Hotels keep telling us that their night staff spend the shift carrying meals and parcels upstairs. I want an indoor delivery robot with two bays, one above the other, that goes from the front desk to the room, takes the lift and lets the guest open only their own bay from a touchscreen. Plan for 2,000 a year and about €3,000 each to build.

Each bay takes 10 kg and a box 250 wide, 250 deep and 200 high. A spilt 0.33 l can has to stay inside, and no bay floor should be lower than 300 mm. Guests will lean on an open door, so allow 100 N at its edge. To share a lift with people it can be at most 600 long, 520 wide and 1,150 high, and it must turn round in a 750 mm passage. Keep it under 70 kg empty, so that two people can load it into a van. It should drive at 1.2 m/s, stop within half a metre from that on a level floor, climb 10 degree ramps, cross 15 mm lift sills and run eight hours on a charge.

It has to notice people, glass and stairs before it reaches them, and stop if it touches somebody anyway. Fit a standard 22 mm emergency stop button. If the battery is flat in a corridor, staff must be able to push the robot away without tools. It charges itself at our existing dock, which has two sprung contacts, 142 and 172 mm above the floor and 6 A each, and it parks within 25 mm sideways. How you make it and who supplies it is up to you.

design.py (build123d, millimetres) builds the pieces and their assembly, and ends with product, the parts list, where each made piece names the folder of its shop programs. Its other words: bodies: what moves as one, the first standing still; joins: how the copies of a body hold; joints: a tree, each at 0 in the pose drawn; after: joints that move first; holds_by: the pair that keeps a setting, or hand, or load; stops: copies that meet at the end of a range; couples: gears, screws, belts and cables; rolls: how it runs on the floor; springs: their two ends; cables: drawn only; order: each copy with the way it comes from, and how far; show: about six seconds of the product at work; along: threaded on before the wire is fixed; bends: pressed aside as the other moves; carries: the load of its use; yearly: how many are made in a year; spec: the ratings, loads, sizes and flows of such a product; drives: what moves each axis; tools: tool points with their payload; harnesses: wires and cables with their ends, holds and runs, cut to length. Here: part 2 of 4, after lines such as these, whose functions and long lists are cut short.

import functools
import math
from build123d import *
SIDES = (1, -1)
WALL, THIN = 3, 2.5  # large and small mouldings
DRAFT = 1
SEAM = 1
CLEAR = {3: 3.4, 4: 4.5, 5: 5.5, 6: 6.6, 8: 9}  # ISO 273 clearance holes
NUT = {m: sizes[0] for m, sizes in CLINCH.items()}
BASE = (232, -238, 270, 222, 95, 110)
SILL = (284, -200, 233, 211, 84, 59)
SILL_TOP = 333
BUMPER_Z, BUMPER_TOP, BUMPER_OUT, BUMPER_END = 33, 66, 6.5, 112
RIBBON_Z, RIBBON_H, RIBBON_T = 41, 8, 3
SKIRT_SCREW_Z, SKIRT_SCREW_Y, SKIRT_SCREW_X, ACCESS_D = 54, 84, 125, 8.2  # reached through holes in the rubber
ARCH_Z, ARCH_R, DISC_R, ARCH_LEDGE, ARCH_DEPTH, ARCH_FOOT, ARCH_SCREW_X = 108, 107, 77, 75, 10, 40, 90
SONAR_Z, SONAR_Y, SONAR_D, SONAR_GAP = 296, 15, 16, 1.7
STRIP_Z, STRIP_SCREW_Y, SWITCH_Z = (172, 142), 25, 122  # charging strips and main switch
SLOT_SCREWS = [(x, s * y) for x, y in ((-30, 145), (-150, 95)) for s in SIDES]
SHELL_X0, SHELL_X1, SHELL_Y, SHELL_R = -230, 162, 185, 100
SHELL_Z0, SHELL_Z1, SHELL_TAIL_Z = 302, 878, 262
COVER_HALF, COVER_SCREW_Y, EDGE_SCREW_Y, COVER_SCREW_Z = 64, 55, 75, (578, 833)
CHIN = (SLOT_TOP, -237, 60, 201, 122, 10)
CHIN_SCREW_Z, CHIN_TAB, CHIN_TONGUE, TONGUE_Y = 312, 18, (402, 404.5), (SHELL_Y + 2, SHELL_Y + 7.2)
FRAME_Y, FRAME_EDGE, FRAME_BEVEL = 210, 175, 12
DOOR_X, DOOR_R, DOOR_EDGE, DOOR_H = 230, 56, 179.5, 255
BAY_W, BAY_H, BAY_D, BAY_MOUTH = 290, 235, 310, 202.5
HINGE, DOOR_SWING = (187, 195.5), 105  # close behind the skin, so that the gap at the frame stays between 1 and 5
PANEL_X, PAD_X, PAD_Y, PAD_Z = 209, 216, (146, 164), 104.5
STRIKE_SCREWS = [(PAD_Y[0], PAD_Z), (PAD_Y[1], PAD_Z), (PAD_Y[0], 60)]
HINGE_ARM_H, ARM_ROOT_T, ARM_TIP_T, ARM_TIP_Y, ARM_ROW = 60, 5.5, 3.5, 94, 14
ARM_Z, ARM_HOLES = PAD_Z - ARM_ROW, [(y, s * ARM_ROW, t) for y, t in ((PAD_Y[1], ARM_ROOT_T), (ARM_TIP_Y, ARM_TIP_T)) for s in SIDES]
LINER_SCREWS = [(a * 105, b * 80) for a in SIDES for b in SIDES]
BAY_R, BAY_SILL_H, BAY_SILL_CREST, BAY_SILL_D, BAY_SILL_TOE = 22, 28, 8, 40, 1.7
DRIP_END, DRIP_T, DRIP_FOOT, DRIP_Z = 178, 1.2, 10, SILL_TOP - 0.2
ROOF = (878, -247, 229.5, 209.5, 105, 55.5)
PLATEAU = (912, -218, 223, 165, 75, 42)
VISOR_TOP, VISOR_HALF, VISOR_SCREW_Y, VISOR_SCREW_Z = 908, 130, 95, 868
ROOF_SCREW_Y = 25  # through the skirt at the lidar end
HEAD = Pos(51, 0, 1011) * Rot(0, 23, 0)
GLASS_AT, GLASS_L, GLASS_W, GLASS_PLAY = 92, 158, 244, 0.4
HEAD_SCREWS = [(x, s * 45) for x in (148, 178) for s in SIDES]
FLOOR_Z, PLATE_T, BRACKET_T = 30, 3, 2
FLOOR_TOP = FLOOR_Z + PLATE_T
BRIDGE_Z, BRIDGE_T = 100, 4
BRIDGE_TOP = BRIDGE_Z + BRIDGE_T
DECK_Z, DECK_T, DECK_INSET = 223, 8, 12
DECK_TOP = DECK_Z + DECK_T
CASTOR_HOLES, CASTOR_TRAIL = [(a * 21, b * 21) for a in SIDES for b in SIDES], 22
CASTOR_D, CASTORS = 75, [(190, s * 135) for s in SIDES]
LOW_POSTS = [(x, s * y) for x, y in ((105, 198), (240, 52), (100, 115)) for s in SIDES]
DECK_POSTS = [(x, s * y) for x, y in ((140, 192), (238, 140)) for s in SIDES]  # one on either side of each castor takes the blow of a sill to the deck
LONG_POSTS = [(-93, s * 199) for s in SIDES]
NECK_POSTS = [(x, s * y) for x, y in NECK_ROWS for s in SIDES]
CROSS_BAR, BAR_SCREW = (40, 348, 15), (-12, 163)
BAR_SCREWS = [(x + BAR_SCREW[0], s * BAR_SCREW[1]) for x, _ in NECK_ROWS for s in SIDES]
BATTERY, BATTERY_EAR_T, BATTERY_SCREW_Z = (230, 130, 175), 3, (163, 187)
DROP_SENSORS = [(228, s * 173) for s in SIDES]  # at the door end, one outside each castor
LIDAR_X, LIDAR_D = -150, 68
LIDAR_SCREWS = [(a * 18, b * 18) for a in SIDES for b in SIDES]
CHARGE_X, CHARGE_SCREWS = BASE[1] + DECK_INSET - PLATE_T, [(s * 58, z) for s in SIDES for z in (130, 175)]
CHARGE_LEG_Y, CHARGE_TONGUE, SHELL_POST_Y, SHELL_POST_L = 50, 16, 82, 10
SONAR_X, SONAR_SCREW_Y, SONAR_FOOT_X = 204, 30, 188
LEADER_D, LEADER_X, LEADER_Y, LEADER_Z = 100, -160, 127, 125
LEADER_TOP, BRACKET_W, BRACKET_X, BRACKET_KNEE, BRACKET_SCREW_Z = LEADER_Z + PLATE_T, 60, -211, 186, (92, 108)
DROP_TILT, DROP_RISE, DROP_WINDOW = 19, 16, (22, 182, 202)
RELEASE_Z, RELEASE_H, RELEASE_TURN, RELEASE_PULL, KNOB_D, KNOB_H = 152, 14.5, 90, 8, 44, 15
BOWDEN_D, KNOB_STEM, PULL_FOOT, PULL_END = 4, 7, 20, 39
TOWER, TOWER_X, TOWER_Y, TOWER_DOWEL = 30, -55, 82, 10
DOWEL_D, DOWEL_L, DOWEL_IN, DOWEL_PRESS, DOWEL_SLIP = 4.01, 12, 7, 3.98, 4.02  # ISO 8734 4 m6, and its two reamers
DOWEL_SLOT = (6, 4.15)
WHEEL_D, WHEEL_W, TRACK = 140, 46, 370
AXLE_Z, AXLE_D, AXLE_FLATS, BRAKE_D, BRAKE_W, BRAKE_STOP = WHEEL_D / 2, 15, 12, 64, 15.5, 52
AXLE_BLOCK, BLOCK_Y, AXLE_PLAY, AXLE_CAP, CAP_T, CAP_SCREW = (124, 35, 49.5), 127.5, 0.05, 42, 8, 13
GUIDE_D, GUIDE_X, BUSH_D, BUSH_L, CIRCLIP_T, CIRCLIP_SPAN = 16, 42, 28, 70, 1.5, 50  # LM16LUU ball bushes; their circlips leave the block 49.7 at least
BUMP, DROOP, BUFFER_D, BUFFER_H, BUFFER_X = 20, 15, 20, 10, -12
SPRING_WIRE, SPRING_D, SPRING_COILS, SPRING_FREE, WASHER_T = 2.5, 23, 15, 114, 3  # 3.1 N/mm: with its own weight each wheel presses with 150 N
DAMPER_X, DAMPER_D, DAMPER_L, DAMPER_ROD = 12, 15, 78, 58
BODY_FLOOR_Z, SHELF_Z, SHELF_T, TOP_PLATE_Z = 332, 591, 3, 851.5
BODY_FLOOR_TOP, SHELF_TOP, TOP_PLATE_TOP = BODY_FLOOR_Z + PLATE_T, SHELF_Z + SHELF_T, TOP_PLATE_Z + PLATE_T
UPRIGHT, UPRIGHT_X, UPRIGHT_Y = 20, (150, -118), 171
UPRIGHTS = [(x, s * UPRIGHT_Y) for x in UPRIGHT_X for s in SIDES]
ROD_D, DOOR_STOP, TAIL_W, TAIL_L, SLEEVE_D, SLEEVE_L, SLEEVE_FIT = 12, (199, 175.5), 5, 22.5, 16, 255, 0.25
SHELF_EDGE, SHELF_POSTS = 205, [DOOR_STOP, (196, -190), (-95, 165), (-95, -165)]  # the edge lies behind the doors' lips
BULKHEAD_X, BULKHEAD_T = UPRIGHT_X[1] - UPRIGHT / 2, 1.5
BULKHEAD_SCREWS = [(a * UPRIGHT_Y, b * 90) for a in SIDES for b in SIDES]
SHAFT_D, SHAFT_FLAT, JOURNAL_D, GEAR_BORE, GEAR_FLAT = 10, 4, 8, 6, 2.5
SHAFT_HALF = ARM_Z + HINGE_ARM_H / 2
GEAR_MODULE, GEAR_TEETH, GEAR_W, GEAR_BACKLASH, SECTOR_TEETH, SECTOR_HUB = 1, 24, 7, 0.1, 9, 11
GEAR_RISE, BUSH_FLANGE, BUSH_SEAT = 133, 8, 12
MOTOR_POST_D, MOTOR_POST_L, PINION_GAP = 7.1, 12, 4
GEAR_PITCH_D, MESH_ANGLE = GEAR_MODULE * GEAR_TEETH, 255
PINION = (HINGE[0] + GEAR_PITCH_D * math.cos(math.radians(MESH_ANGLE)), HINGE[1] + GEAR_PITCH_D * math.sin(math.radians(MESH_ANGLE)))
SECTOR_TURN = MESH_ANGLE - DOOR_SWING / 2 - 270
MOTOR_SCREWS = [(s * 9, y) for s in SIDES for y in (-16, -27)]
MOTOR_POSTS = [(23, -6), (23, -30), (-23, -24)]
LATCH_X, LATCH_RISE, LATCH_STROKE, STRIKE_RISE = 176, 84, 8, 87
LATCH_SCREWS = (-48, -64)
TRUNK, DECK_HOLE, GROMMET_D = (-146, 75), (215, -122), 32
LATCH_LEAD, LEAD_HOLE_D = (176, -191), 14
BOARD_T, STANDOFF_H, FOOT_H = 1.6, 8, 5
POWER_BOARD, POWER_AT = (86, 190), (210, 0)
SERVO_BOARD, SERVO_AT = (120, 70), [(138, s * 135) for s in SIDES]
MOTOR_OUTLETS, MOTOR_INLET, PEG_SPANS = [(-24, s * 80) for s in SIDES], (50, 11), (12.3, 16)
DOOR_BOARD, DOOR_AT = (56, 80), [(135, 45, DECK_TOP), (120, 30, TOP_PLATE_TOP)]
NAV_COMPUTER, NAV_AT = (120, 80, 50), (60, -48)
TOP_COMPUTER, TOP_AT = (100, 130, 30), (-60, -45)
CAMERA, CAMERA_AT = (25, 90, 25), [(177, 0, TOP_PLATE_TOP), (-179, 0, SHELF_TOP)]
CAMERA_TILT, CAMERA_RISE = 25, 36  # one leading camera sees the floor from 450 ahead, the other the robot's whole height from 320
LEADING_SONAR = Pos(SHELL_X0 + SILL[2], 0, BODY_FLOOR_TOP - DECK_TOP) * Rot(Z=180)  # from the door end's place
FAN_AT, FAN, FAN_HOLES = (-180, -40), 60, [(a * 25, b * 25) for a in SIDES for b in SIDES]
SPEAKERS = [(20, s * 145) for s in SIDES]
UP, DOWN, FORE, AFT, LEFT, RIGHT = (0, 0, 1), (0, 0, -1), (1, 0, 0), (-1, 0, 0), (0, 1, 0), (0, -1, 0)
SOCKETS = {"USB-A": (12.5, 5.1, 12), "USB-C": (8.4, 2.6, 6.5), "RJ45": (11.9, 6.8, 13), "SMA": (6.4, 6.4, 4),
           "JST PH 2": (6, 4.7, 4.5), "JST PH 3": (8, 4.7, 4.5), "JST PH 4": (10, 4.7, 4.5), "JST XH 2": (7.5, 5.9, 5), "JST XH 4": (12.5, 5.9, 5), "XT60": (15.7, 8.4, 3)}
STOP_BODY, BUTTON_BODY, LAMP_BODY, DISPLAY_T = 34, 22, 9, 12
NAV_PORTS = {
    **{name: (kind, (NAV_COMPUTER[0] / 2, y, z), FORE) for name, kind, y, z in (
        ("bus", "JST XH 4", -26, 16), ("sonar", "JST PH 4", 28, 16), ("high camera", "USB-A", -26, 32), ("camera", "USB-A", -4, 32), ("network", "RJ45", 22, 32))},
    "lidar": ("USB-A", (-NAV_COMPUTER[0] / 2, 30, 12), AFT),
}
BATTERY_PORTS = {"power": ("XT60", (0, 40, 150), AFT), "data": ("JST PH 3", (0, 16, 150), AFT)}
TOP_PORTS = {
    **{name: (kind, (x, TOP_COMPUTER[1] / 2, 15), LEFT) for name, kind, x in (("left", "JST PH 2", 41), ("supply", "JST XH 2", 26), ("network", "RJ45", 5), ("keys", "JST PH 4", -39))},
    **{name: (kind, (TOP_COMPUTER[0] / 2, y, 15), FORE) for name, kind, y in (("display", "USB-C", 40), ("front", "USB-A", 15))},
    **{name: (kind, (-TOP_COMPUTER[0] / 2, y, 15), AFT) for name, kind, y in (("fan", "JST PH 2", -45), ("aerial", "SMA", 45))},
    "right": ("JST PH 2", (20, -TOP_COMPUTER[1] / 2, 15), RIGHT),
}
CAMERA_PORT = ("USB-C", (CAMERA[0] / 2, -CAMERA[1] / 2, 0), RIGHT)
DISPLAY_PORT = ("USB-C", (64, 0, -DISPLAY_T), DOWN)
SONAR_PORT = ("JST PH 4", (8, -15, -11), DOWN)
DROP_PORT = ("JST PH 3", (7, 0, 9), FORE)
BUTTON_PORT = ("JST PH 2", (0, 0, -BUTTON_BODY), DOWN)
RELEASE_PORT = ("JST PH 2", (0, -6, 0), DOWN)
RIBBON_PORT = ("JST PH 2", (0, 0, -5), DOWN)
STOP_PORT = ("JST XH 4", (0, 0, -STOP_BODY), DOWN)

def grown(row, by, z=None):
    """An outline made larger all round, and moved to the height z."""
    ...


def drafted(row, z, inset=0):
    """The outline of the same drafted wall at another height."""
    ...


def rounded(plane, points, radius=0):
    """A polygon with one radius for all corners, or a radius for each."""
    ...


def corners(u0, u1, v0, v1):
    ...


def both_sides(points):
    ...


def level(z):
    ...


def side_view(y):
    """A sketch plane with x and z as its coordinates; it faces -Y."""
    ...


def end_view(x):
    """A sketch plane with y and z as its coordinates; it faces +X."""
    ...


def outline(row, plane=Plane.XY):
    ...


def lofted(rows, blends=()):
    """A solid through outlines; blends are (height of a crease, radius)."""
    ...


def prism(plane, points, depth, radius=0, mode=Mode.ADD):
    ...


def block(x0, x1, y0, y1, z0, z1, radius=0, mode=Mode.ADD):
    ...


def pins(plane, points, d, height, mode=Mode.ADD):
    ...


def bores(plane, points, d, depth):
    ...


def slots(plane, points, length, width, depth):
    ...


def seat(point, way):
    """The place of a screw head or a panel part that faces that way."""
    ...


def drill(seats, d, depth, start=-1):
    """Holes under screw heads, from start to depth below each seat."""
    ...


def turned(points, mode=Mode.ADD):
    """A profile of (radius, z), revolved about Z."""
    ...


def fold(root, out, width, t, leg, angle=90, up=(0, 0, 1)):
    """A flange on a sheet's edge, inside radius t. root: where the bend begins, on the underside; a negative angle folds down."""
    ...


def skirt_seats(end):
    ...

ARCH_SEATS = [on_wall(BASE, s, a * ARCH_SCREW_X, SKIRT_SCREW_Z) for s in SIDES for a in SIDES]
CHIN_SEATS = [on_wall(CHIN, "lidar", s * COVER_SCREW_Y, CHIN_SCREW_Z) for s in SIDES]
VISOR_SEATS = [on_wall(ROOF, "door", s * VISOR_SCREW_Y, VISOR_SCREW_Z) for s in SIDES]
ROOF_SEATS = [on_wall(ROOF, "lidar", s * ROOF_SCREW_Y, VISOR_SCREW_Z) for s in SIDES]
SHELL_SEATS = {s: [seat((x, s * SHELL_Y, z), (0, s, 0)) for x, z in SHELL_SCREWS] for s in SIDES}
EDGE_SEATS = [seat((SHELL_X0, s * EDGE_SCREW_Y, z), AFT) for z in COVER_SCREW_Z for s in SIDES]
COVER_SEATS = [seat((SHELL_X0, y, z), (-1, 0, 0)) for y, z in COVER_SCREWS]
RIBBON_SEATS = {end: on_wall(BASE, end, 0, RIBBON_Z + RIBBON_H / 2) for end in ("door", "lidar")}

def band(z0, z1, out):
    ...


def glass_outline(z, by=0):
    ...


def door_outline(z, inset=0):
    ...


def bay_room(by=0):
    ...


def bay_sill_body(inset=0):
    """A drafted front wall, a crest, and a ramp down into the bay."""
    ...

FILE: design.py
def make_bay_sill():
    flat = BAY_W / 2 - BAY_R
    ends = [(BAY_MOUTH - u, flat + v) for u, v in ((-1, 23), (14, 23), (28, 17.5), (36, 10.5), (BAY_SILL_D + 1, 1))]  # wall to wall at the crest; the ramp follows the bay's round corners
    with BuildPart() as sill:
        add(bay_sill_body())
        add(bay_sill_body(THIN), mode=Mode.SUBTRACT)
        add(bay_room(), mode=Mode.INTERSECT)
        prism(level(-BAY_H), both_sides(ends), BAY_H, mode=Mode.INTERSECT)
    return sill.part


def make_drip_lip():  # lies over the gap behind the front shell, so that what spills runs down outside
    edge, rim = door_outline(BODY_FLOOR_TOP, WALL + SEAM), drafted(SILL, SILL_TOP + 0.8, 0.8)
    with BuildPart() as lip:
        add(lofted([drafted(rim, DRIP_Z), rim, grown(edge, 0.5)]))
        block(edge[2] - DRIP_FOOT, edge[2] + DRIP_T, -BAY_W / 2, BAY_W / 2, BODY_FLOOR_Z - DRIP_T, DRIP_Z)
        extrude(outline(edge), amount=-PLATE_T, dir=UP, mode=Mode.SUBTRACT)
        split(bisect_by=end_view(DRIP_END))
    return lip.part


# ---------------------------------------------------------------- chassis

def around(centres, offsets):
    return [(c[0] + dx, c[1] + dy) for c in centres for dx, dy in offsets]


def board_holes(size):
    return [(a * (size[0] / 2 - 4.5), b * (size[1] / 2 - 4.5)) for a in SIDES for b in ((1, 0, -1) if size[1] > 150 else SIDES)]


def pair(dx, dy):
    return [(dx, dy), (-dx, -dy)]


TOWERS, TOWER_DOWELS = [(TOWER_X, s * TOWER_Y) for s in SIDES], pair(TOWER_DOWEL, TOWER_DOWEL)
BLOCKS = pair(0, BLOCK_Y)
GUIDES, STOP_POSTS, DAMPERS = around(BLOCKS, pair(GUIDE_X, 0)), around(BLOCKS, [(BUFFER_X, 0)]), around(BLOCKS, [(DAMPER_X, 0)])
LEADERS = [(LEADER_X, s * LEADER_Y) for s in SIDES]
CASTOR_POSTS = around(LEADERS, CASTOR_HOLES)
TOWER_FACE = TOWER_X - TOWER / 2
BATTERY_X = TOWER_FACE - BATTERY_EAR_T
DROP_FACE = Pos(BRACKET_X - PLATE_T, 0, BRACKET_KNEE) * Rot(Y=-DROP_TILT) * Pos(PLATE_T, 0, DROP_RISE)
DROP_SEATS = [*(Plane((x, y, BRIDGE_Z), x_dir=(1, -s, 0), z_dir=DOWN).location for s, (x, y) in zip(SIDES, DROP_SENSORS)),
              *(DROP_FACE * Plane((0, s * LEADER_Y, 0), x_dir=(0, -s, 0), z_dir=AFT).location for s in SIDES)]
DROP_EARS, RELEASE_SCREWS = pair(12, 0), pair(16, 0)
DROP_SCREWS = [[place * Pos(*ear, 3) for ear in DROP_EARS] for place in DROP_SEATS]
RELEASES = [Plane((BRACKET_X, y, RELEASE_Z), x_dir=RIGHT, z_dir=AFT).location for _, y in LEADERS]
CHARGE_TOP_SEATS = [seat((CHARGE_X, s * CHARGE_LEG_Y, DECK_Z + DECK_T / 2), AFT) for s in SIDES]
NAV_EARS = [(x, s * (NAV_COMPUTER[1] / 2 + 6)) for x in (-18, 42) for s in SIDES]
TOP_EARS = [(x, s * (TOP_COMPUTER[1] / 2 + 6)) for x in (-40, 40) for s in SIDES]
SPEAKER_EARS, CAMERA_SCREWS, CAMERA_FEET = pair(40, 0), pair(22.5, 0), [(-12, s * 22) for s in SIDES]
SONAR_FEET = [(SONAR_FOOT_X, s * 20) for s in SIDES]
LEADING_SONAR_FEET = [(LEADING_SONAR.position.X - x, y) for x, y in SONAR_FEET]


def pierce(t, sizes):
    for d, points in sizes.items():
        bores(Plane.XY, points, d, t)


def floor_outline():
    return outline(grown(drafted(BASE, FLOOR_TOP, WALL + SEAM), 0, 0))


def make_floor_plate():
    t, root = PLATE_T, drafted(BASE, FLOOR_Z + 2 * PLATE_T, WALL + 2 * PLATE_T)
    inner, outer = (TRACK - WHEEL_W) / 2 - 3, (TRACK + WHEEL_W) / 2 + 2.5
    tyre, brake, cap = (size / 2 + 4 for size in (WHEEL_D, BRAKE_D, AXLE_CAP))
    with BuildPart() as plate:
        extrude(floor_outline(), amount=t)
        for s in SIDES:
            block(-tyre, tyre, s * inner, s * outer, 0, t, 8, Mode.SUBTRACT)
            block(-brake, brake, s * (inner - 16), s * (inner + 15), 0, t, 4, Mode.SUBTRACT)
            block(-cap, cap, s * (BLOCK_Y - AXLE_BLOCK[1]), s * inner, 0, t, 6, Mode.SUBTRACT)  # cap, axle and lead come out downward with the wheel
            for way, x in ((1, root[2]), (-1, root[1])):
                for at, out, width in (((x, s * SKIRT_SCREW_Y, 0), (way, 0, 0), 24), ((way * (ARCH_SCREW_X + SKIRT_SCREW_X) / 2, s * root[3], 0), (0, s, 0), 51)):
                    tab = Plane(at, x_dir=out, z_dir=UP)
                    prism(tab, corners(-t / 2, 10, -width / 2 - t, width / 2 + t), t, mode=Mode.SUBTRACT)
                    prism(tab, corners(-t / 2, 0, -width / 2, width / 2), t)
                    fold(at, out, width, t, 25, 90 + DRAFT)
        pierce(t, {124: CASTORS, 144: LEADERS, CLEAR[6]: LOW_POSTS + LONG_POSTS, CLEAR[8]: TOWERS + GUIDES, DOWEL_SLIP: around(TOWERS, TOWER_DOWELS[:1])})
        for at in around(TOWERS, TOWER_DOWELS[1:]):  # one dowel places the tower; the other only clocks it, in a slot that points at the first
            slots(Plane(at, x_dir=TOWER_DOWELS[0], z_dir=UP), [(0, 0)], *DOWEL_SLOT, t)
        for y in (CHARGE_LEG_Y, -CHARGE_LEG_Y):
            block(CHARGE_X - 0.2, CHARGE_X + t + 0.2, y - CHARGE_TONGUE / 2 - 0.5, y + CHARGE_TONGUE / 2 + 0.5, 0, t, mode=Mode.SUBTRACT)
        drill([Pos(Z=-FLOOR_Z) * place for place in (*skirt_seats("door"), *skirt_seats("lidar"), *ARCH_SEATS)], NUT[4], 8)
    return plate.part


def make_front_bridge():
    x, y = BATTERY_X + BATTERY[0] + 2, BATTERY[1] / 2 + 1
    radii, eyes = [90, 4, 10, 2], [tuple(place.position)[:2] for place in DROP_SCREWS[0] + DROP_SCREWS[1]]
    with BuildPart() as bridge:
        prism(Plane.XY, both_sides([(254, 208), (78, 208), (78, y), (x, y)]), BRIDGE_T, radii + radii[::-1])
        pierce(BRIDGE_T, {NUT[6]: around(CASTORS, CASTOR_HOLES), CLEAR[6]: LOW_POSTS + DECK_POSTS,
                          3: around([POWER_AT], board_holes(POWER_BOARD)) + around(SERVO_AT, board_holes(SERVO_BOARD)) + eyes})
    return bridge.part


EDGE_THREAD = 9


def make_deck():
    with BuildPart() as deck:
        extrude(outline(grown(BASE, -DECK_INSET, 0)), amount=DECK_T)
        pierce(DECK_T, {CLEAR[6]: DECK_POSTS + LONG_POSTS + STOP_POSTS + CASTOR_POSTS + DAMPERS, CLEAR[8]: NECK_POSTS + TOWERS + GUIDES, 4: SLOT_SCREWS + SONAR_FEET, GROMMET_D: [DECK_HOLE],
                         CLEAR[3]: around([(LIDAR_X, 0)], LIDAR_SCREWS), 3: around(DOOR_AT[:1], board_holes(DOOR_BOARD))})
        pierce(DECK_T, {4: around([NAV_AT], NAV_EARS)})
        tapped([Pos(PLATE_T, 0, -DECK_Z) * place for place in CHARGE_TOP_SEATS], 4, EDGE_THREAD)
    return deck.part


BLOCK_FOOT = AXLE_Z - AXLE_FLATS / 2 + 1  # the cap bears on the axle, not on the block
BLOCK_TOP = BLOCK_FOOT + AXLE_BLOCK[2]
STOP_POST_L = DECK_Z - BLOCK_TOP - BUMP - BUFFER_H
POSTS = {"low": (14, BRIDGE_Z - FLOOR_TOP, 6), "deck": (14, DECK_Z - BRIDGE_TOP, 6), "long": (14, DECK_Z - FLOOR_TOP, 6), "stop": (14, STOP_POST_L, 6), "castor": (14, DECK_Z - LEADER_TOP, 6),
         "neck": (20, BODY_FLOOR_Z - CROSS_BAR[2] - DECK_TOP, 8), "shelf": (ROD_D, SHELF_Z - BODY_FLOOR_TOP, 4), "door": (ROD_D, TOP_PLATE_Z - SHELF_TOP, 4)}
PITCH = {3: 0.5, 4: 0.7, 5: 0.8, 6: 1, 8: 1.25}
POST_THREAD = {4: 12, 6: 16, 8: 20}


def tapped(seats, m, deep):
    """Blind tapped holes, drilled three pitches deeper than the thread."""
    r, end = (m - PITCH[m]) / 2, deep + 3 * PITCH[m]
    hole = turned([(0, 0), (m / 2, 0), (m / 2, -deep), (r, -deep), (r, -end), (0, -end - 0.6 * r)], Mode.PRIVATE)
    add([place * hole for place in seats], mode=Mode.SUBTRACT)


def above(points, z):
    return [Pos(p[0], p[1], z) for p in points]


def below(points, z):
    return [Pos(p[0], p[1], z) * Rot(180, 0, 0) for p in points]


def post(d, length, m):
    with BuildPart() as bar:
        pins(Plane.XY, [(0, 0)], d, length)
        chamfer(bar.edges().filter_by(GeomType.CIRCLE), 0.5)
        tapped(above([(0, 0)], length) + below([(0, 0)], 0), m, POST_THREAD[m])
    return bar.part


def make_low_post():
    return post(*POSTS["low"])


def make_deck_post():
    return post(*POSTS["deck"])


def make_long_post():
    return post(*POSTS["long"])


def make_stop_post():
    return post(*POSTS["stop"])


def make_castor_post():
    return post(*POSTS["castor"])


def make_neck_post():
    return post(*POSTS["neck"])


def make_shelf_post():
    return post(*POSTS["shelf"])


def make_door_post():
    return post(*POSTS["door"])


BAR_HOLES = {CLEAR[8]: [(0, y) for _, y in NECK_POSTS], 6: [(BAR_SCREW[0], s * BAR_SCREW[1]) for s in SIDES]}


def make_cross_bar():
    with BuildPart() as bar:
        case(CROSS_BAR, 0)
        pierce(CROSS_BAR[2], BAR_HOLES)
    return bar.part


def make_charging_plate():
    """It stands in two slots of the floor plate, and comes off to let the battery out."""
    wing, leg, tongue = SHELL_POST_Y + 10, CHARGE_LEG_Y, CHARGE_TONGUE / 2
    half = [(leg + 10, DECK_TOP + 2), (wing, 185), (wing, 160), (leg + 18, 120), (leg + 12, FLOOR_TOP), (leg + tongue, FLOOR_TOP), (leg + tongue - 0.5, FLOOR_Z),
            (leg - tongue + 0.5, FLOOR_Z), (leg - tongue, FLOOR_TOP), (leg - 12, FLOOR_TOP), (leg - 12, 95)]
    with BuildPart() as plate:
        prism(Plane.YZ, [*half, *((-y, z) for y, z in half[::-1])], PLATE_T)
        prism(Plane.YZ, corners(-40, 40, SWITCH_Z - 14, STRIP_Z[0] + 12), PLATE_T, 5, Mode.SUBTRACT)
        for d, points in ((NUT[4], CHARGE_SCREWS), (MOTOR_POST_D, [(s * SHELL_POST_Y, STRIP_Z[0]) for s in SIDES]), (CLEAR[4], [tuple(place.position)[1:] for place in CHARGE_TOP_SEATS])):
            bores(Plane.YZ, points, d, PLATE_T)
    return plate.part


def make_charging_panel():
    with BuildPart() as panel:
        prism(Plane.YZ, corners(-68, 68, SWITCH_Z - 18, STRIP_Z[0] + 16), WALL, 4)
        bores(Plane.YZ, CHARGE_SCREWS, CLEAR[4], WALL)
        bores(Plane.YZ, [(s * STRIP_SCREW_Y, z) for s in SIDES for z in STRIP_Z], CLEAR[3], WALL)
        bores(Plane.YZ, [(0, z) for z in STRIP_Z], 7, WALL)  # the brass terminal posts pass freely, and seat on the strips
        prism(Plane.YZ, corners(-9.6, 9.6, SWITCH_Z - 6.45, SWITCH_Z + 6.45), WALL, mode=Mode.SUBTRACT)  # 19.2 x 12.9 rocker cut-out
    return panel.part


STRIP, STRIP_THREAD = (80, 10), 6.5


def make_charging_strip():
    with BuildPart() as strip:
        block(-STRIP[1], 0, -STRIP[0] / 2, STRIP[0] / 2, -STRIP[1] / 2, STRIP[1] / 2)
        tapped([seat((0, s * STRIP_SCREW_Y, 0), FORE) for s in (1, 0, -1)], 3, STRIP_THREAD)
    return strip.part


def make_sonar_bracket():
    t, rise = BRACKET_T, SONAR_Z - DECK_TOP
    with BuildPart() as bracket:
        block(SONAR_FOOT_X - 9, SONAR_X - 2 * t, -38, 38, 0, t)
        fold((SONAR_X - 2 * t, 0, 0), (1, 0, 0), 76, t, rise + 8)
        pierce(t, {CLEAR[4]: SONAR_FEET})
        bores(end_view(SONAR_X - t), [(s * SONAR_SCREW_Y, rise) for s in SIDES], NUT[3], t)
    return bracket.part


@functools.cache
def make_left_castor_bracket():
    """Four posts take the castor's load to the deck; the bracket leads the blow of a sill into the tower."""
    t, nose, tail = PLATE_T, BRACKET_X + 2 * PLATE_T, TOWER_FACE - 2 * PLATE_T
    inner, middle, outer = TOWER_Y - TOWER / 2, LEADER_Y - BRACKET_W / 2, LEADER_Y + BRACKET_W / 2
    points = [(nose, outer), (nose, middle), (nose + t, middle), (nose + t, inner), (tail, inner), (tail, inner + TOWER), (tail - 2 * t, inner + TOWER), (LEADER_X + BRACKET_W / 2, outer)]
    with BuildPart() as bracket:
        prism(level(LEADER_Z), points, t, [0, 0, 1.5, 4, 0, 0, 4, 6])
        fold((tail, TOWER_Y, LEADER_Z), FORE, TOWER, t, LEADER_Z - BRACKET_SCREW_Z[0] + 7, -90)
        fold((nose, LEADER_Y, LEADER_Z), AFT, BRACKET_W, t, BRACKET_KNEE - LEADER_TOP - t)
        fold((BRACKET_X, LEADER_Y, BRACKET_KNEE), UP, BRACKET_W, t, DROP_RISE + 7, -DROP_TILT, FORE)
        bores(level(LEADER_Z), CASTOR_POSTS[:4], CLEAR[6], t)
        bores(end_view(TOWER_FACE), [(TOWER_Y, z) for z in BRACKET_SCREW_Z], CLEAR[6], -t)
        drill(RELEASES[:1], 20, t + 1)
        drill([RELEASES[0] * Pos(*at) for at in RELEASE_SCREWS], CLEAR[4], t + 1)
        drill(DROP_SCREWS[2], 3, 2 * t + 1)
    return bracket.part


def make_right_castor_bracket():
    with BuildPart() as bracket:
        mirror(make_left_castor_bracket(), Plane.XZ)
    return bracket.part


CAP_THREAD, DAMPER_THREAD, EAR_THREAD, UPRIGHT_THREAD = 19, 12, 15, 11
TOWER_H = DECK_Z - FLOOR_TOP


def dowel_holes(seats, d):
    r = d / 2
    hole = turned([(0, 0), (r, 0), (r, -DOWEL_IN - 1.9), (0, -DOWEL_IN - 3.1)], Mode.PRIVATE)
    add([place * hole for place in seats], mode=Mode.SUBTRACT)


def make_tower():
    with BuildPart() as tower:
        case((TOWER, TOWER, TOWER_H), 0)
        tapped(above([(0, 0)], TOWER_H) + below([(0, 0)], 0), 8, POST_THREAD[8])
        tapped([seat((-TOWER / 2, 0, z - FLOOR_TOP), AFT) for z in BATTERY_SCREW_Z + BRACKET_SCREW_Z], 6, EAR_THREAD)
        dowel_holes(below(TOWER_DOWELS, 0), DOWEL_PRESS)
    return tower.part


# ---------------------------------------------------------------- drive modules

BUSH_FOOT = BLOCK_TOP - (BUSH_L + CIRCLIP_SPAN) / 2  # the springs keep the upper circlips on the block
SPRING_Z = BUSH_FOOT + BUSH_L + WASHER_T
SPRING_L, DROOP_RING_H = DECK_Z - SPRING_Z, BUSH_FOOT - DROOP - FLOOR_TOP


def make_axle_block():
    h, flank = AXLE_BLOCK[2], (AXLE_D + AXLE_PLAY) / 2
    with BuildPart() as saddle:
        case(AXLE_BLOCK, 0)
        pierce(h, {BUSH_D: pair(GUIDE_X, 0)})  # H7
        chamfer(saddle.edges().filter_by(GeomType.CIRCLE).group_by(Axis.Z)[0], 0.5)
        block(-flank, flank, -AXLE_BLOCK[1], AXLE_BLOCK[1], 0, AXLE_Z + AXLE_FLATS / 2 - BLOCK_FOOT, mode=Mode.SUBTRACT)
        tapped(below(pair(CAP_SCREW, 0), 0), 6, CAP_THREAD)
        tapped(above([(DAMPER_X, 0)], h), 6, DAMPER_THREAD)
    return saddle.part


def make_axle_cap():
    with BuildPart() as cap:
        case((AXLE_CAP, AXLE_BLOCK[1], CAP_T), 4)
        pierce(CAP_T, {CLEAR[6]: pair(CAP_SCREW, 0)})
    return cap.part


def ring(bore, d, height):
    with BuildPart() as part:
        turned(corners(bore / 2, d / 2, 0, height))
    return part.part


def make_wheel_spring():
    return ring(SPRING_D - 2 * SPRING_WIRE, SPRING_D, SPRING_L)


# ---------------------------------------------------------------- upper frame and door drives

def level_plate(t):
    """The outline that body floor, shelf and top plate share."""
    half, rear, gap = UPRIGHT_Y + UPRIGHT / 2, SHELL_X0 + WALL + 2 * t, WALL + SEAM
    radii = [DOOR_R - gap, 3, 1.5, SHELL_R - WALL - 2 * t]
    prism(Plane.XY, both_sides([(DOOR_X - gap, FRAME_Y - gap), (165, FRAME_Y - gap), (165, half), (rear, half)]), t, radii + radii[::-1])
    pierce(t, {GROMMET_D: [TRUNK], BUSH_SEAT: [HINGE]})
    return rear


def side_flanges(leg, angle):
    root, x0, x1 = SHELL_Y - WALL - 2 * PLATE_T, -103, 135
    for s in SIDES:
        block(x0 - PLATE_T, x1 + PLATE_T, s * root, s * 200, 0, PLATE_T, mode=Mode.SUBTRACT)
        for x in (x0 - PLATE_T, x1):
            block(x, x + PLATE_T, s * (root - PLATE_T), s * 200, 0, PLATE_T, 1, Mode.SUBTRACT)
        fold(((x0 + x1) / 2, s * root, 0), (0, s, 0), x1 - x0, PLATE_T, leg, angle)


def make_body_floor():
    t = PLATE_T
    chin = drafted(CHIN, BODY_FLOOR_Z - t, WALL + 2 * t)[1]
    with BuildPart() as plate:
        rear = level_plate(t)
        side_flanges(BODY_FLOOR_Z - t - SHELL_TAIL_Z, -90)
        block(-110, 113, -200, 200, -90, SHELL_Z0 - BODY_FLOOR_Z, mode=Mode.SUBTRACT)
        fold((rear, 0, 0), (-1, 0, 0), 30, t, 24)
        for s in SIDES:
            block(chin, rear, s * COVER_SCREW_Y - CHIN_TAB / 2, s * COVER_SCREW_Y + CHIN_TAB / 2, 0, t)
            fold((chin, s * COVER_SCREW_Y, 0), (-1, 0, 0), CHIN_TAB, t, 25, DRAFT - 90)
        pierce(t, {CLEAR[5]: UPRIGHTS, CLEAR[4]: SHELF_POSTS, 15: NECK_POSTS, CLEAR[6]: BAR_SCREWS, MOTOR_POST_D: around([PINION], MOTOR_POSTS), LEAD_HOLE_D: [LATCH_LEAD],
                   NUT[4]: LEADING_SONAR_FEET})
        drill([Pos(Z=-BODY_FLOOR_Z) * place for place in (*SHELL_SEATS[1][3:], *SHELL_SEATS[-1][3:], *CHIN_SEATS, COVER_SEATS[0])], NUT[4], 8)
    return plate.part


DRIVER_D = 12  # the body's four screws are driven through the top plate and the shelf


def camera_feet(n):
    return [(CAMERA_AT[n][0] + SIDES[n] * x, y) for x, y in CAMERA_FEET]


def make_shelf():
    t, half = SHELF_T, UPRIGHT / 2 + 0.2
    with BuildPart() as shelf:
        rear = level_plate(t)
        split(bisect_by=end_view(SHELF_EDGE), keep=Keep.BOTTOM)
        for x, y in UPRIGHTS:
            block(x - half, x + half, y - half, y + half, 0, t, mode=Mode.SUBTRACT)
        for s in SIDES:
            fold((rear, s * (COVER_SCREW_Y + EDGE_SCREW_Y) / 2, 0), AFT, EDGE_SCREW_Y - COVER_SCREW_Y + 16, t, 19, -90)
        drill([Pos(Z=-SHELF_Z) * place for place in COVER_SEATS[1:3] + EDGE_SEATS[:2]], NUT[4], 8)
        pierce(t, {CLEAR[4]: SHELF_POSTS, NUT[4]: camera_feet(1), DRIVER_D: BAR_SCREWS})
    return shelf.part


def make_top_plate():
    t = PLATE_T
    back, front = drafted(ROOF, TOP_PLATE_Z + 2 * t, WALL + 2 * t)[1:3]
    with BuildPart() as plate:
        rear = level_plate(t)
        side_flanges(SHELL_Z1 - TOP_PLATE_Z - 2 * t, 90)
        for s in SIDES:
            fold((rear, s * (COVER_SCREW_Y + EDGE_SCREW_Y) / 2, 0), AFT, EDGE_SCREW_Y - COVER_SCREW_Y + 18, t, 24, -90)
        block(back, rear, -ROOF_SCREW_Y - 10, ROOF_SCREW_Y + 10, 0, t)
        fold((back, 0, 0), AFT, 2 * ROOF_SCREW_Y + 20, t, 16, 90 + DRAFT)
        for y in (VISOR_SCREW_Y, -VISOR_SCREW_Y):
            block(front - t, 240, y - 13, y + 13, 0, t, mode=Mode.SUBTRACT)
            block(front - t, front, y - 10, y + 10, 0, t)
            fold((front, y, 0), (1, 0, 0), 20, t, 16, 90 + DRAFT)
        pierce(t, {CLEAR[5]: UPRIGHTS, LEAD_HOLE_D: [LATCH_LEAD], FAN - 4: [FAN_AT], CLEAR[4]: [DOOR_STOP], DRIVER_D: BAR_SCREWS,
                   MOTOR_POST_D: around([PINION], MOTOR_POSTS), NUT[4]: around([FAN_AT], FAN_HOLES) + around([TOP_AT], TOP_EARS) + camera_feet(0),
                   NUT[3]: around(DOOR_AT[1:], board_holes(DOOR_BOARD)) + around(SPEAKERS, SPEAKER_EARS)})
        drill([Pos(Z=-TOP_PLATE_Z) * place for place in (*SHELL_SEATS[1][:3], *SHELL_SEATS[-1][:3], *VISOR_SEATS, *ROOF_SEATS, *COVER_SEATS[3:], *EDGE_SEATS[2:])], NUT[4], 8)
    return plate.part


def upright_section():
    """20 x 20 profile with four 6 mm slots."""
    half = [(9, 10), (3.1, 10), (3.1, 8.2), (5.5, 8.2), (5.5, 6.6), (2.8, 3.9)]
    side = [*half, *((-x, y) for x, y in half[::-1])]
    return [p for c, s in ((1, 0), (0, 1), (-1, 0), (0, -1)) for p in ((x * c - y * s, x * s + y * c) for x, y in side)]


UPRIGHT_L = TOP_PLATE_Z - BODY_FLOOR_TOP


def make_upright():
    with BuildPart() as upright:
        prism(Plane.XY, upright_section(), UPRIGHT_L)
        bores(Plane.XY, [(0, 0)], 5 - PITCH[5], UPRIGHT_L)
        drill(above([(0, 0)], UPRIGHT_L) + below([(0, 0)], 0), 5, UPRIGHT_THREAD)
    return upright.part


def make_bulkhead():
    half = UPRIGHT_Y + UPRIGHT / 2 - 1
    with BuildPart() as sheet:
        prism(Plane.YZ, corners(-half, half, -118, 118), BULKHEAD_T, 5)
        prism(Plane.YZ, corners(-130, 40, -55, 55), BULKHEAD_T, 20, Mode.SUBTRACT)
        bores(Plane.YZ, BULKHEAD_SCREWS, CLEAR[4], BULKHEAD_T)
        bores(Plane.YZ, LINER_SCREWS, 3.8, BULKHEAD_T)
    return sheet.part


def flatted_bore(d, flat, height, turn):
    """A bore with its flat toward -X, turned about Z."""
    with BuildSketch() as sketch:
        Circle(d / 2)
        split(bisect_by=end_view(-flat))
    extrude(Rot(Z=turn) * sketch.sketch, amount=height, mode=Mode.SUBTRACT)


SHAFT_TURN, ARM_PLAY, ARM_PILOT, HUB_D = 90, 0.05, (0, (SHAFT_D / 2 - SHAFT_FLAT) / 2), 18


@functools.cache
def hinge_profile():
    """The arm, which tapers along the leaf, and the tail that meets the sleeve on the door's post at the end of the swing."""
    x, post = PAD_X - HINGE[0], Vector(DOOR_STOP) - Vector(HINGE)
    root, thin, end = (y - HINGE[1] for y in (PAD_Y[0], ARM_TIP_Y + 6, ARM_TIP_Y - 6))
    tail = math.degrees(math.atan2(post.Y, post.X) - math.asin((SLEEVE_D + TAIL_W) / 2 / post.length)) - DOOR_SWING
    points = [(3, 6), (19, -1), (x, -11.5), (x, end), (x - ARM_TIP_T, end), (x - ARM_TIP_T, thin), (x - ARM_ROOT_T, root), (x - ARM_ROOT_T, -14), (2, -3.5)]
    with BuildPart() as profile:
        pins(Plane.XY, [(0, 0)], HUB_D, HINGE_ARM_H)
        prism(Plane.XY, points, HINGE_ARM_H, [0, 12, 4, 1, 1, 0, 0, 3, 0])
        prism(Plane.XY.rotated((0, 0, tail)), corners(0, TAIL_L, -TAIL_W / 2, TAIL_W / 2), HINGE_ARM_H, [0, 1, 1, 0])
        bores(Plane.XY, [ARM_PILOT], SHAFT_D / 2 + SHAFT_FLAT - 0.3, HINGE_ARM_H)  # the broach enters here
    return profile.part

def make_hinge_arm():
    with BuildPart() as arm:
        add(hinge_profile())
        flatted_bore(SHAFT_D + ARM_PLAY, SHAFT_FLAT + ARM_PLAY, HINGE_ARM_H, SHAFT_TURN)
        bores(end_view(PAD_X - HINGE[0]), [(y - HINGE[1], HINGE_ARM_H / 2 + z) for y, z, _ in ARM_HOLES], 3.8, -ARM_ROOT_T)
        bores(side_view(0), [(0, HINGE_ARM_H / 2)], 4, HUB_D / 2)
    return arm.part


def make_stop_sleeve():  # cushions the open door, and leaves under 8 of gap on either side of the post
    return ring(ROD_D - SLEEVE_FIT, SLEEVE_D, SLEEVE_L)


JOURNAL_PLAY, SHORT_JOURNAL = 0.04, 8


def make_door_shaft():
    r, j, low, top = SHAFT_D / 2, (JOURNAL_D - JOURNAL_PLAY) / 2, -SHAFT_HALF - SHORT_JOURNAL, GEAR_RISE + GEAR_W
    tip = (GEAR_BORE - JOURNAL_PLAY) / 2
    with BuildPart() as shaft:
        turned([(0, low), (j - 0.5, low), (j, low + 0.5), (j, -SHAFT_HALF), (r, -SHAFT_HALF), (r, SHAFT_HALF), (j, SHAFT_HALF),
                (j, GEAR_RISE - 0.5), (j - 0.5, GEAR_RISE), (tip, GEAR_RISE), (tip, top - 0.5), (tip - 0.5, top), (0, top)])
        block(-r, -SHAFT_FLAT, -r, r, low, top, mode=Mode.SUBTRACT)
        block(-r, 0.03 - GEAR_FLAT, -r, r, GEAR_RISE, top, mode=Mode.SUBTRACT)
    return shaft.part


BUSH_FIT, BUSH_BORE, BUSH_COLLAR, END_BUSH_L, MIDDLE_BUSH_L = 0.05, JOURNAL_D + 0.1, 16, 3.5, 9  # pressing in closes the bore by 0.05


def bush(length):
    r = (BUSH_SEAT + BUSH_FIT) / 2
    with BuildPart() as sleeve:
        turned([(BUSH_BORE / 2, -length), (r - 0.4, -length), (r, 0.4 - length), (r, 0), (BUSH_COLLAR / 2, 0), (BUSH_COLLAR / 2, BUSH_FLANGE), (BUSH_BORE / 2, BUSH_FLANGE)])
    return sleeve.part


def make_end_bush():
    return bush(END_BUSH_L)


def make_middle_bush():
    return bush(MIDDLE_BUSH_L)


@functools.cache
def toothed_wheel():
    pitch = GEAR_PITCH_D / 2
    base, root, tip = pitch * math.cos(math.radians(20)), pitch - 1.25 * GEAR_MODULE, pitch + GEAR_MODULE

    def involute(r):
        a = math.acos(min(base / r, 1))
        return math.tan(a) - a

    def flank(r, tooth, side):
        a = math.tau * tooth / GEAR_TEETH + side * (math.pi / 2 / GEAR_TEETH - GEAR_BACKLASH / 2 / pitch + involute(pitch) - involute(r))
        return (r * math.cos(a), r * math.sin(a))

    with BuildPart() as gear:
        with BuildSketch():
            with BuildLine():
                for k in range(GEAR_TEETH):
                    for s in SIDES:
                        Line(flank(root, k, s), flank(base, k, s))
                        ThreePointArc(flank(base, k, s), flank(pitch, k, s), flank(tip, k, s))
                    RadiusArc(flank(tip, k, 1), flank(tip, k, -1), tip)
                    Line(flank(root, k, 1), flank(root, k + 1, -1))
            make_face()
        extrude(amount=GEAR_W, dir=(0, 0, 1))
    return gear.part


def make_door_gear():
    with BuildPart() as gear:
        add(toothed_wheel())
        flatted_bore(GEAR_BORE, GEAR_FLAT, GEAR_W, 0)
    return gear.part


SECTOR_CUT = (GEAR_PITCH_D / 2 - 1.25 * GEAR_MODULE) * math.cos(math.pi * SECTOR_TEETH / GEAR_TEETH)


def make_door_sector():
    """A gear cut back to the teeth that work, so that it turns inside the sill and the roof."""
    half = SECTOR_HUB / 2
    with BuildPart() as sector:
        add(toothed_wheel())
        block(-GEAR_PITCH_D, GEAR_PITCH_D, half, GEAR_PITCH_D, 0, GEAR_W, mode=Mode.SUBTRACT)
        for s in SIDES:
            block(s * half, s * GEAR_PITCH_D, -SECTOR_CUT, half, 0, GEAR_W, mode=Mode.SUBTRACT)
        flatted_bore(GEAR_BORE, GEAR_FLAT, GEAR_W, SHAFT_TURN - SECTOR_TURN)
    return sector.part


def make_motor_plate():
    with BuildPart() as plate:
        prism(Plane.XY, [(-31, -37), (31, -37), (31, 2), (22, 9), (-14, 9), (-31, -8)], PLATE_T, 4)
        pierce(PLATE_T, {CLEAR[4]: MOTOR_POSTS, CLEAR[3]: MOTOR_SCREWS, 10.2: [(0, 0)]})
    return plate.part


def make_strike():
    t, y0, y1, edge = PLATE_T, -UPRIGHT_Y - 10, -UPRIGHT_Y + 9, 7 - PAD_Y[0]
    screws = [(-y, z - STRIKE_RISE) for y, z in STRIKE_SCREWS]
    top, foot = screws[0][1] + 6.5, screws[2][1] - 6.5
    with BuildPart() as strike:
        prism(Plane.XY, corners(LATCH_X - 10, PAD_X - 2 * t, y0, y1), t, [3, 0, 0, 3])
        fold((PAD_X - 2 * t, (y0 + y1) / 2, 0), (1, 0, 0), y1 - y0, t, 5)
        prism(end_view(PAD_X - t), [(y0, 11), (y1 + 7, 11), (y1 + 7, foot), (edge, foot), (edge, top), (y0, top)], t, [0, 2, 3, 3, 3, 3])
        block(LATCH_X - 5, LATCH_X + 5, -UPRIGHT_Y - 5.5, -UPRIGHT_Y + 5.5, 0, t, 4, Mode.SUBTRACT)  # 1 to 1.5 of play round the bolt
        bores(end_view(PAD_X - t), screws, 3.8, t)
    return strike.part


CAMERA_BACK = Pos(Z=2 * BRACKET_T) * Rot(Y=CAMERA_TILT) * Pos(2 * BRACKET_T, 0, CAMERA_RISE)
CAMERA_SEATS = [CAMERA_BACK * seat((-BRACKET_T, y, 0), AFT) for y, _ in CAMERA_SCREWS]


def make_camera_bracket():
    t, half = BRACKET_T, 30
    with BuildPart() as bracket:
        prism(Plane.XY, corners(-20, 0, -half, half), t, [3, 0, 0, 3])
        fold((0, 0, 0), FORE, 2 * half, t, CAMERA_RISE + 7, 90 - CAMERA_TILT)
        pierce(t, {CLEAR[4]: CAMERA_FEET})
        drill(CAMERA_SEATS, CLEAR[3], t + 1)
    return bracket.part


def pegs(at, span, way=1):
    """The two locating pegs of a Mega-Fit header."""
    return [(at[0] + way * 3, at[1] + s * span / 2) for s in SIDES]


def bare_board(size, peg_holes=()):
    with BuildPart() as board:
        block(-size[0] / 2, size[0] / 2, -size[1] / 2, size[1] / 2, 0, BOARD_T)
        pierce(BOARD_T, {3.2: board_holes(size), **({3: peg_holes} if peg_holes else {})})
    return board.part


def make_power_board():
    return bare_board(POWER_BOARD, [hole for at in MOTOR_OUTLETS for hole in pegs(at, PEG_SPANS[0])])


def make_servo_board():
    return bare_board(SERVO_BOARD, pegs(MOTOR_INLET, PEG_SPANS[0]) + pegs((0, 0), PEG_SPANS[1], -1))


def make_door_board():
    return bare_board(DOOR_BOARD)


# ---------------------------------------------------------------- bought units

def case(size, radius=3, z=0):
    block(-size[0] / 2, size[0] / 2, -size[1] / 2, size[1] / 2, z, z + size[2], radius)


def ears(points, m, t):
    for x, y in points:
        block(x - 7, x + 7, y - 7, y + 7, 0, t, 2)
    pierce(t, {CLEAR[m]: points})


def mouth(port):
    _, at, out = port
    return Plane(at, x_dir=FORE if out[1] else LEFT, z_dir=out)


def sockets(*ports):
    for port in ports:
        w, h, deep = SOCKETS[port[0]]
        prism(mouth(port), corners(-w / 2, w / 2, -h / 2, h / 2), -deep, mode=Mode.SUBTRACT)


def hexagon(across, z0, z1, mode=Mode.ADD):
    with BuildSketch(level(z0)) as sketch:
        RegularPolygon(across / 2, 6, major_radius=False)
    extrude(sketch.sketch, amount=z1 - z0, mode=mode)


AXLE_END = TRACK / 2 - BLOCK_Y + AXLE_BLOCK[1] / 2 + 1
BRAKE_FACE = AXLE_BLOCK[1] + 2 - AXLE_END
BRAKE_PULL = Plane((0, 0, BRAKE_FACE + BRAKE_W / 2), x_dir=FORE, z_dir=LEFT)


def make_hub_stator():
    with BuildPart() as stator:
        r = AXLE_D / 2
        turned([(0, -AXLE_END), (r, -AXLE_END), (r, -13), (14, -13), (14, -3), (34, -3), (34, -12), (50, -12), (50, 12), (34, 12), (34, 3), (14, 3), (14, 13), (r, 13), (r, 20), (0, 20)])
        pins(level(BRAKE_FACE), [(0, 0)], BRAKE_D, BRAKE_W)
        prism(level(BRAKE_FACE + 2), corners(-9, 9, r, BRAKE_STOP), BRAKE_W - 4, 2)  # the stop for the release cable's sheath
        prism(level(BRAKE_FACE), corners(-5, 5, BRAKE_D / 2 + 1, BRAKE_STOP - 5), BRAKE_W, mode=Mode.SUBTRACT)
        bores(BRAKE_PULL.offset(PULL_FOOT), [(0, 0)], 6.1, 14)
        bores(BRAKE_PULL.offset(PULL_FOOT), [(0, 0)], BOWDEN_D + 0.2, BRAKE_STOP)
        for s in SIDES:
            block(-r, r, s * AXLE_FLATS / 2, s * AXLE_D, -AXLE_END, AXLE_BLOCK[1] + 1 - AXLE_END, mode=Mode.SUBTRACT)
    return stator.part


def make_brake_pull():
    with BuildPart() as pull:
        pins(BRAKE_PULL.offset(PULL_FOOT), [(0, 0)], 6, PULL_END - PULL_FOOT)
    return pull.part


def make_release_housing():
    with BuildPart() as housing:
        pins(Plane.XY, [(0, 0)], KNOB_D - 4, RELEASE_H)
        bores(level(RELEASE_H), [(0, 0)], 10.1, -8)
        pierce(KNOB_STEM, {4: RELEASE_SCREWS, BOWDEN_D + 0.2: [(0, 0)]})
        sockets(RELEASE_PORT)
    return housing.part


def make_release_knob():
    r, foot = KNOB_D / 2, RELEASE_H + 0.5
    with BuildPart() as knob:
        turned([(0, KNOB_STEM), (5, KNOB_STEM), (5, foot), (r, foot), (r, foot + KNOB_H - 1), (r - 1, foot + KNOB_H), (r - 2, foot + KNOB_H), (r - 3, foot + 3), (0, foot + 3)])
        block(-3, 3, 2 - r, r - 2, foot, foot + KNOB_H)
    return knob.part


def make_hub_rotor():
    w, r = WHEEL_W / 2, AXLE_D / 2 + 0.03
    with BuildPart() as rotor:
        turned([(r, -w), (22, -w), (28, 3 - w), (58, 3 - w), (58, w - 3), (28, w - 3), (22, w), (0, w), (0, 20.5), (r, 20.5), (r, 13.1), (19, 13.1), (19, 16), (50.5, 16), (50.5, -16), (19, -16), (19, -13.1), (r, -13.1)])
    return rotor.part


def make_tyre():
    with BuildPart() as tyre:
        revolve(rounded(Plane.XZ, corners(58, WHEEL_D / 2, -WHEEL_W / 2, WHEEL_W / 2), [0, 8, 8, 0]), Axis.Z)
    return tyre.part


def make_castor_plate():
    with BuildPart() as plate:
        case((56, 56, 4), 6, -4)
        turned([(0, -4), (20, -4), (20, -10), (6, -10), (6, -15.2), (12, -15.2), (12, -18), (0, -18)])
        bores(level(-4), CASTOR_HOLES, CLEAR[6], 4)
    return plate.part


def castor_fork(d, height):
    axle = (CASTOR_TRAIL, d / 2 - height)
    with BuildPart() as fork:
        turned(corners(6.05, 23, -15.1, -10.05))
        for y in (15.5, -12.5):
            prism(side_view(y), [(-16, -15), (axle[0] - 8, axle[1] - 9), (axle[0] + 12, axle[1] - 9), (16, -15)], 3, [0, 6, 6, 0])
        pins(side_view(18), [axle], 8, 36)
    return fork.part


def castor_wheel(d):
    with BuildPart() as wheel:
        revolve(rounded(Plane.XZ, both_sides([(d / 2, 11), (d / 2 - 11.5, 11), (d / 2 - 13.5, 6), (13, 6), (11, 12.3), (4.04, 12.3)]), [7, *[0] * 10, 7]), Axis.Z)
    return wheel.part


def make_guide_rod():
    return post(GUIDE_D, TOWER_H, 8)


CIRCLIP_BORE = 26.6


def make_ball_bush():
    land = (BUSH_L - CIRCLIP_SPAN) / 2
    with BuildPart() as sleeve:
        turned(corners(GUIDE_D / 2 + 0.02, BUSH_D / 2, 0, BUSH_L))
        for z in (land - CIRCLIP_T, BUSH_L - land):
            turned(corners(CIRCLIP_BORE / 2, BUSH_D, z, z + CIRCLIP_T), Mode.SUBTRACT)
    return sleeve.part


def make_circlip():
    with BuildPart() as clip:
        turned(corners(CIRCLIP_BORE / 2, 16.5, 0, CIRCLIP_T))
        block(-2, 2, 0, BUSH_D, 0, CIRCLIP_T, mode=Mode.SUBTRACT)
    return clip.part


def make_damper():
    with BuildPart() as tube:
        turned([(3.05, -DAMPER_L), (DAMPER_D / 2, -DAMPER_L), (DAMPER_D / 2, 0), (3, 0), (3, 16), (0, 16), (0, -10), (3.05, -10)])
    return tube.part


def make_damper_rod():
    with BuildPart() as rod:
        pins(level(-10), [(0, 0)], 6, DAMPER_ROD + 10)
        hexagon(10, 0, 4)
    return rod.part


def make_dowel():
    with BuildPart() as dowel:
        pins(level(-DOWEL_IN), [(0, 0)], DOWEL_D, DOWEL_L)
        chamfer(dowel.edges().filter_by(GeomType.CIRCLE), 0.5)
    return dowel.part


def make_buffer():
    with BuildPart() as buffer:
        turned([(0, -10), (3, -10), (3, 0), (BUFFER_D / 2, 0), (BUFFER_D / 2, BUFFER_H), (0, BUFFER_H)])
    return buffer.part


def make_liner_rest():  # the bay's floor settles onto it under load
    with BuildPart() as foot:
        turned([(0, 0), (11, 0), (9, 10), (0, 10)])
    return foot.part


def make_battery():
    length, width, height = BATTERY
    low, high = (z - FLOOR_TOP for z in BATTERY_SCREW_Z)
    with BuildPart() as battery:
        block(0, length, -width / 2, width / 2, 0, height, [0, 6, 6, 0])
        prism(Plane.YZ, corners(-TOWER_Y - 10, TOWER_Y + 10, low - 10, high + 10), BATTERY_EAR_T, 4)
        bores(Plane.YZ, [(s * TOWER_Y, z) for s in SIDES for z in (low, high)], 8, BATTERY_EAR_T)
        block(-35, 0, -55, 55, 95, 105, [10, 0, 0, 10])
        block(-27, 0, -47, 47, 95, 105, [4, 0, 0, 4], Mode.SUBTRACT)
        sockets(*BATTERY_PORTS.values())
    return battery.part


def computer(size, lugs, ports):
    with BuildPart() as box:
        case((*size[:2], size[2] - FOOT_H), z=FOOT_H)
        for x, y in lugs:
            block(x - 7, x + 7, 0, y, 0, FOOT_H)
        for k in range(-4, 5):
            block(-size[0], size[0], 8 * k - 2, 8 * k + 2, size[2] - 5, size[2], mode=Mode.SUBTRACT)
        ears(lugs, 4, FOOT_H)
        sockets(*ports.values())
    return box.part


def make_navigation_computer():
    return computer(NAV_COMPUTER, NAV_EARS, NAV_PORTS)


def make_screen_computer():
    return computer(TOP_COMPUTER, TOP_EARS, TOP_PORTS)


def make_lidar():
    with BuildPart() as lidar:
        turned([(0, 0), (LIDAR_D / 2, 0), (LIDAR_D / 2, 26), (30, 28), (28, 54), (25, 57), (0, 57)])
        pierce(7, {3: LIDAR_SCREWS})
    return lidar.part


def make_depth_camera():
    depth, width, height = CAMERA
    with BuildPart() as camera:
        prism(Plane.YZ, corners(-width / 2, width / 2, -height / 2, height / 2), depth, 6)
        bores(end_view(depth), [(y, 0) for y in (-30, -10, 12, 30)], 9, -1)
        bores(Plane.YZ, CAMERA_SCREWS, 3, 6)
        sockets(CAMERA_PORT)
    return camera.part


def make_sonar():
    with BuildPart() as sonar:
        prism(Plane.YZ, corners(-36, 36, -11, 11), 3, 3)
        prism(Plane.YZ, corners(-25, 25, -11, 11), 16, 3)
        pins(Plane.YZ, pair(SONAR_Y, 0), SONAR_D, SILL[2] - SONAR_X - 0.5)
        bores(Plane.YZ, pair(SONAR_SCREW_Y, 0), CLEAR[3], 3)
        sockets(SONAR_PORT)
    return sonar.part


def make_drop_sensor():
    with BuildPart() as sensor:
        case((34, 14, 3))
        case((14, 14, 14), 1)
        pierce(3, {CLEAR[3]: DROP_EARS})
        bores(level(14), [(0, 0)], 8, -1)
        sockets(DROP_PORT)
    return sensor.part


def ribbon(end):
    way = 1 if end == "door" else -1
    with BuildPart() as outlet:
        pins(level(-5), [(0, 0)], 9.2, 6)
        sockets(RIBBON_PORT)
    with BuildPart() as switch:
        add(band(RIBBON_Z, RIBBON_Z + RIBBON_H, RIBBON_T))
        add(band(RIBBON_Z - 1, RIBBON_Z + RIBBON_H + 1, 0), mode=Mode.SUBTRACT)
        split(bisect_by=end_view(way * (BUMPER_END + 5)), keep=Keep.TOP if way > 0 else Keep.BOTTOM)
        add(RIBBON_SEATS[end] * outlet.part)
    return switch.part


def make_front_ribbon():
    return ribbon("door")


def make_rear_ribbon():
    return ribbon("lidar")


def make_stop_button():
    with BuildPart() as button:
        turned([(0, -STOP_BODY), (10, -STOP_BODY), (10, -12), (11, -12), (11, 0), (14, 0), (14, 3), (9, 3), (9, 8), (17, 8), (17, 14), (13, 17), (0, 18)])
        sockets(STOP_PORT)
    return button.part


def make_push_button():
    with BuildPart() as button:
        turned([(0, -BUTTON_BODY), (7, -BUTTON_BODY), (7, -12), (8, -12), (8, 0), (9.5, 0), (8.5, 1.5), (6, 1.5), (6, 1), (0, 1)])
        sockets(BUTTON_PORT)
    return button.part


def hex_nut(d, across, height):
    with BuildPart() as nut:
        hexagon(across, 0, height)
        bores(Plane.XY, [(0, 0)], d, height)
    return nut.part


def make_rocker_switch():
    with BuildPart() as switch:
        case((7.8, 4.8, 6.1), 0, -17.1)
        case((19, 12.7, 11), 0, -11)
        case((21, 15, 2), 0)
        prism(side_view(5), [(-8.3, 2), (8.3, 2), (8.3, 5.1), (-8.3, 3)], 10)
    return switch.part


def make_bay_lamp():
    with BuildPart() as lamp:
        turned([(0, -LAMP_BODY), (6, -LAMP_BODY), (6, 0), (9, 0), (8, 2), (0, 3)])
    return lamp.part


GEARBOX_H, MOTOR_END = 22, -74


def make_door_motor():
    with BuildPart() as motor:
        block(-16, 16, -32, 13, 0, GEARBOX_H, 6)
        pins(side_view(-32), [(0, 13)], 24.4, -32 - MOTOR_END)
        pins(Plane.XY, [(0, 0)], 10, -2)
        bores(level(-2), [(0, 0)], GEAR_BORE, 20)
        pierce(7, {3: MOTOR_SCREWS})
    return motor.part


def make_door_motor_shaft():
    with BuildPart() as shaft:
        pins(level(-PINION_GAP - GEAR_W), [(0, 0)], GEAR_BORE - JOURNAL_PLAY, 31)
        block(-4, 0.03 - GEAR_FLAT, -4, 4, -PINION_GAP - GEAR_W, -PINION_GAP, mode=Mode.SUBTRACT)
    return shaft.part


def make_latch():
    foot = UPRIGHT_X[0] + UPRIGHT / 2 - LATCH_X
    with BuildPart() as latch:
        block(foot + 3, 13, -11, 11, -40, 0, 1)
        block(foot, foot + 3, -9, 9, -71, 0)
        bores(Plane.XY, [(0, 0)], 8.1, -20 - LATCH_STROKE)
        bores(end_view(foot), [(0, z) for z in LATCH_SCREWS], CLEAR[4], 3)
    return latch.part


def make_latch_bolt():
    with BuildPart() as bolt:
        pins(level(-20), [(0, 0)], 8, 20 + LATCH_STROKE)
        prism(side_view(5), [(4.5, 2), (4.5, 9), (-4, 9)], 10, mode=Mode.SUBTRACT)  # lead-in for the strike
    return bolt.part


def active_area(z, depth, mode=Mode.ADD):
    block(GLASS_AT - 68, GLASS_AT + 68, -108.5, 108.5, z, z + depth, mode=mode)


DISPLAY_SCREWS = [(81, s * 37.5) for s in SIDES]  # M4, 75 apart as VESA 75


def make_cover_glass():
    with BuildPart() as glass:
        extrude(outline(glass_outline(0)), amount=-2)
        active_area(-2, 2, Mode.SUBTRACT)
    return glass.part


def make_display():
    with BuildPart() as display:
        block(GLASS_AT - 73.5, GLASS_AT + 73.5, -116, 116, -DISPLAY_T, -2, 2)
        active_area(-2, 2)
        bores(level(-DISPLAY_T), DISPLAY_SCREWS, 4, 7.5)
        sockets(DISPLAY_PORT)
    return display.part


def make_screen_bracket():
    t, x, z, tilt = BRACKET_T, 138, PLATEAU[0] + THIN, math.radians(HEAD.orientation.Y)
    knee = HEAD.position.Z - (DISPLAY_T + 2 * t + (x - 3 * t - HEAD.position.X) * math.sin(tilt)) / math.cos(tilt)
    with BuildPart() as bracket:
        prism(level(z), corners(x, 188, -55, 55), t, [0, 4, 4, 0])
        fold((x, 0, z), (-1, 0, 0), 110, t, knee - z - 2 * t)
        fold((x - 2 * t, 0, knee), (0, 0, 1), 110, t, 21, math.degrees(tilt) - 90, (1, 0, 0))
        bores(level(z), HEAD_SCREWS, NUT[4], t)
        drill([HEAD * place for place in above(DISPLAY_SCREWS, -DISPLAY_T)], CLEAR[4], t + 1)
    return bracket.part


def make_fan():
    with BuildPart() as fan:
        case((FAN, FAN, 15), 4)
        pierce(15, {FAN - 4: [(0, 0)], CLEAR[4]: FAN_HOLES})
        pins(Plane.XY, [(0, 0)], 26, 14)
        with PolarLocations(20, 7):
            Box(18, 6, 3, align=(Align.CENTER, Align.CENTER, Align.MIN))
    return fan.part


def make_speaker():
    with BuildPart() as speaker:
        case((68, 30, 18))
        slots(level(16), [(0, 0)], 56, 22, 2)
        ears(SPEAKER_EARS, 3, 3)
    return speaker.part
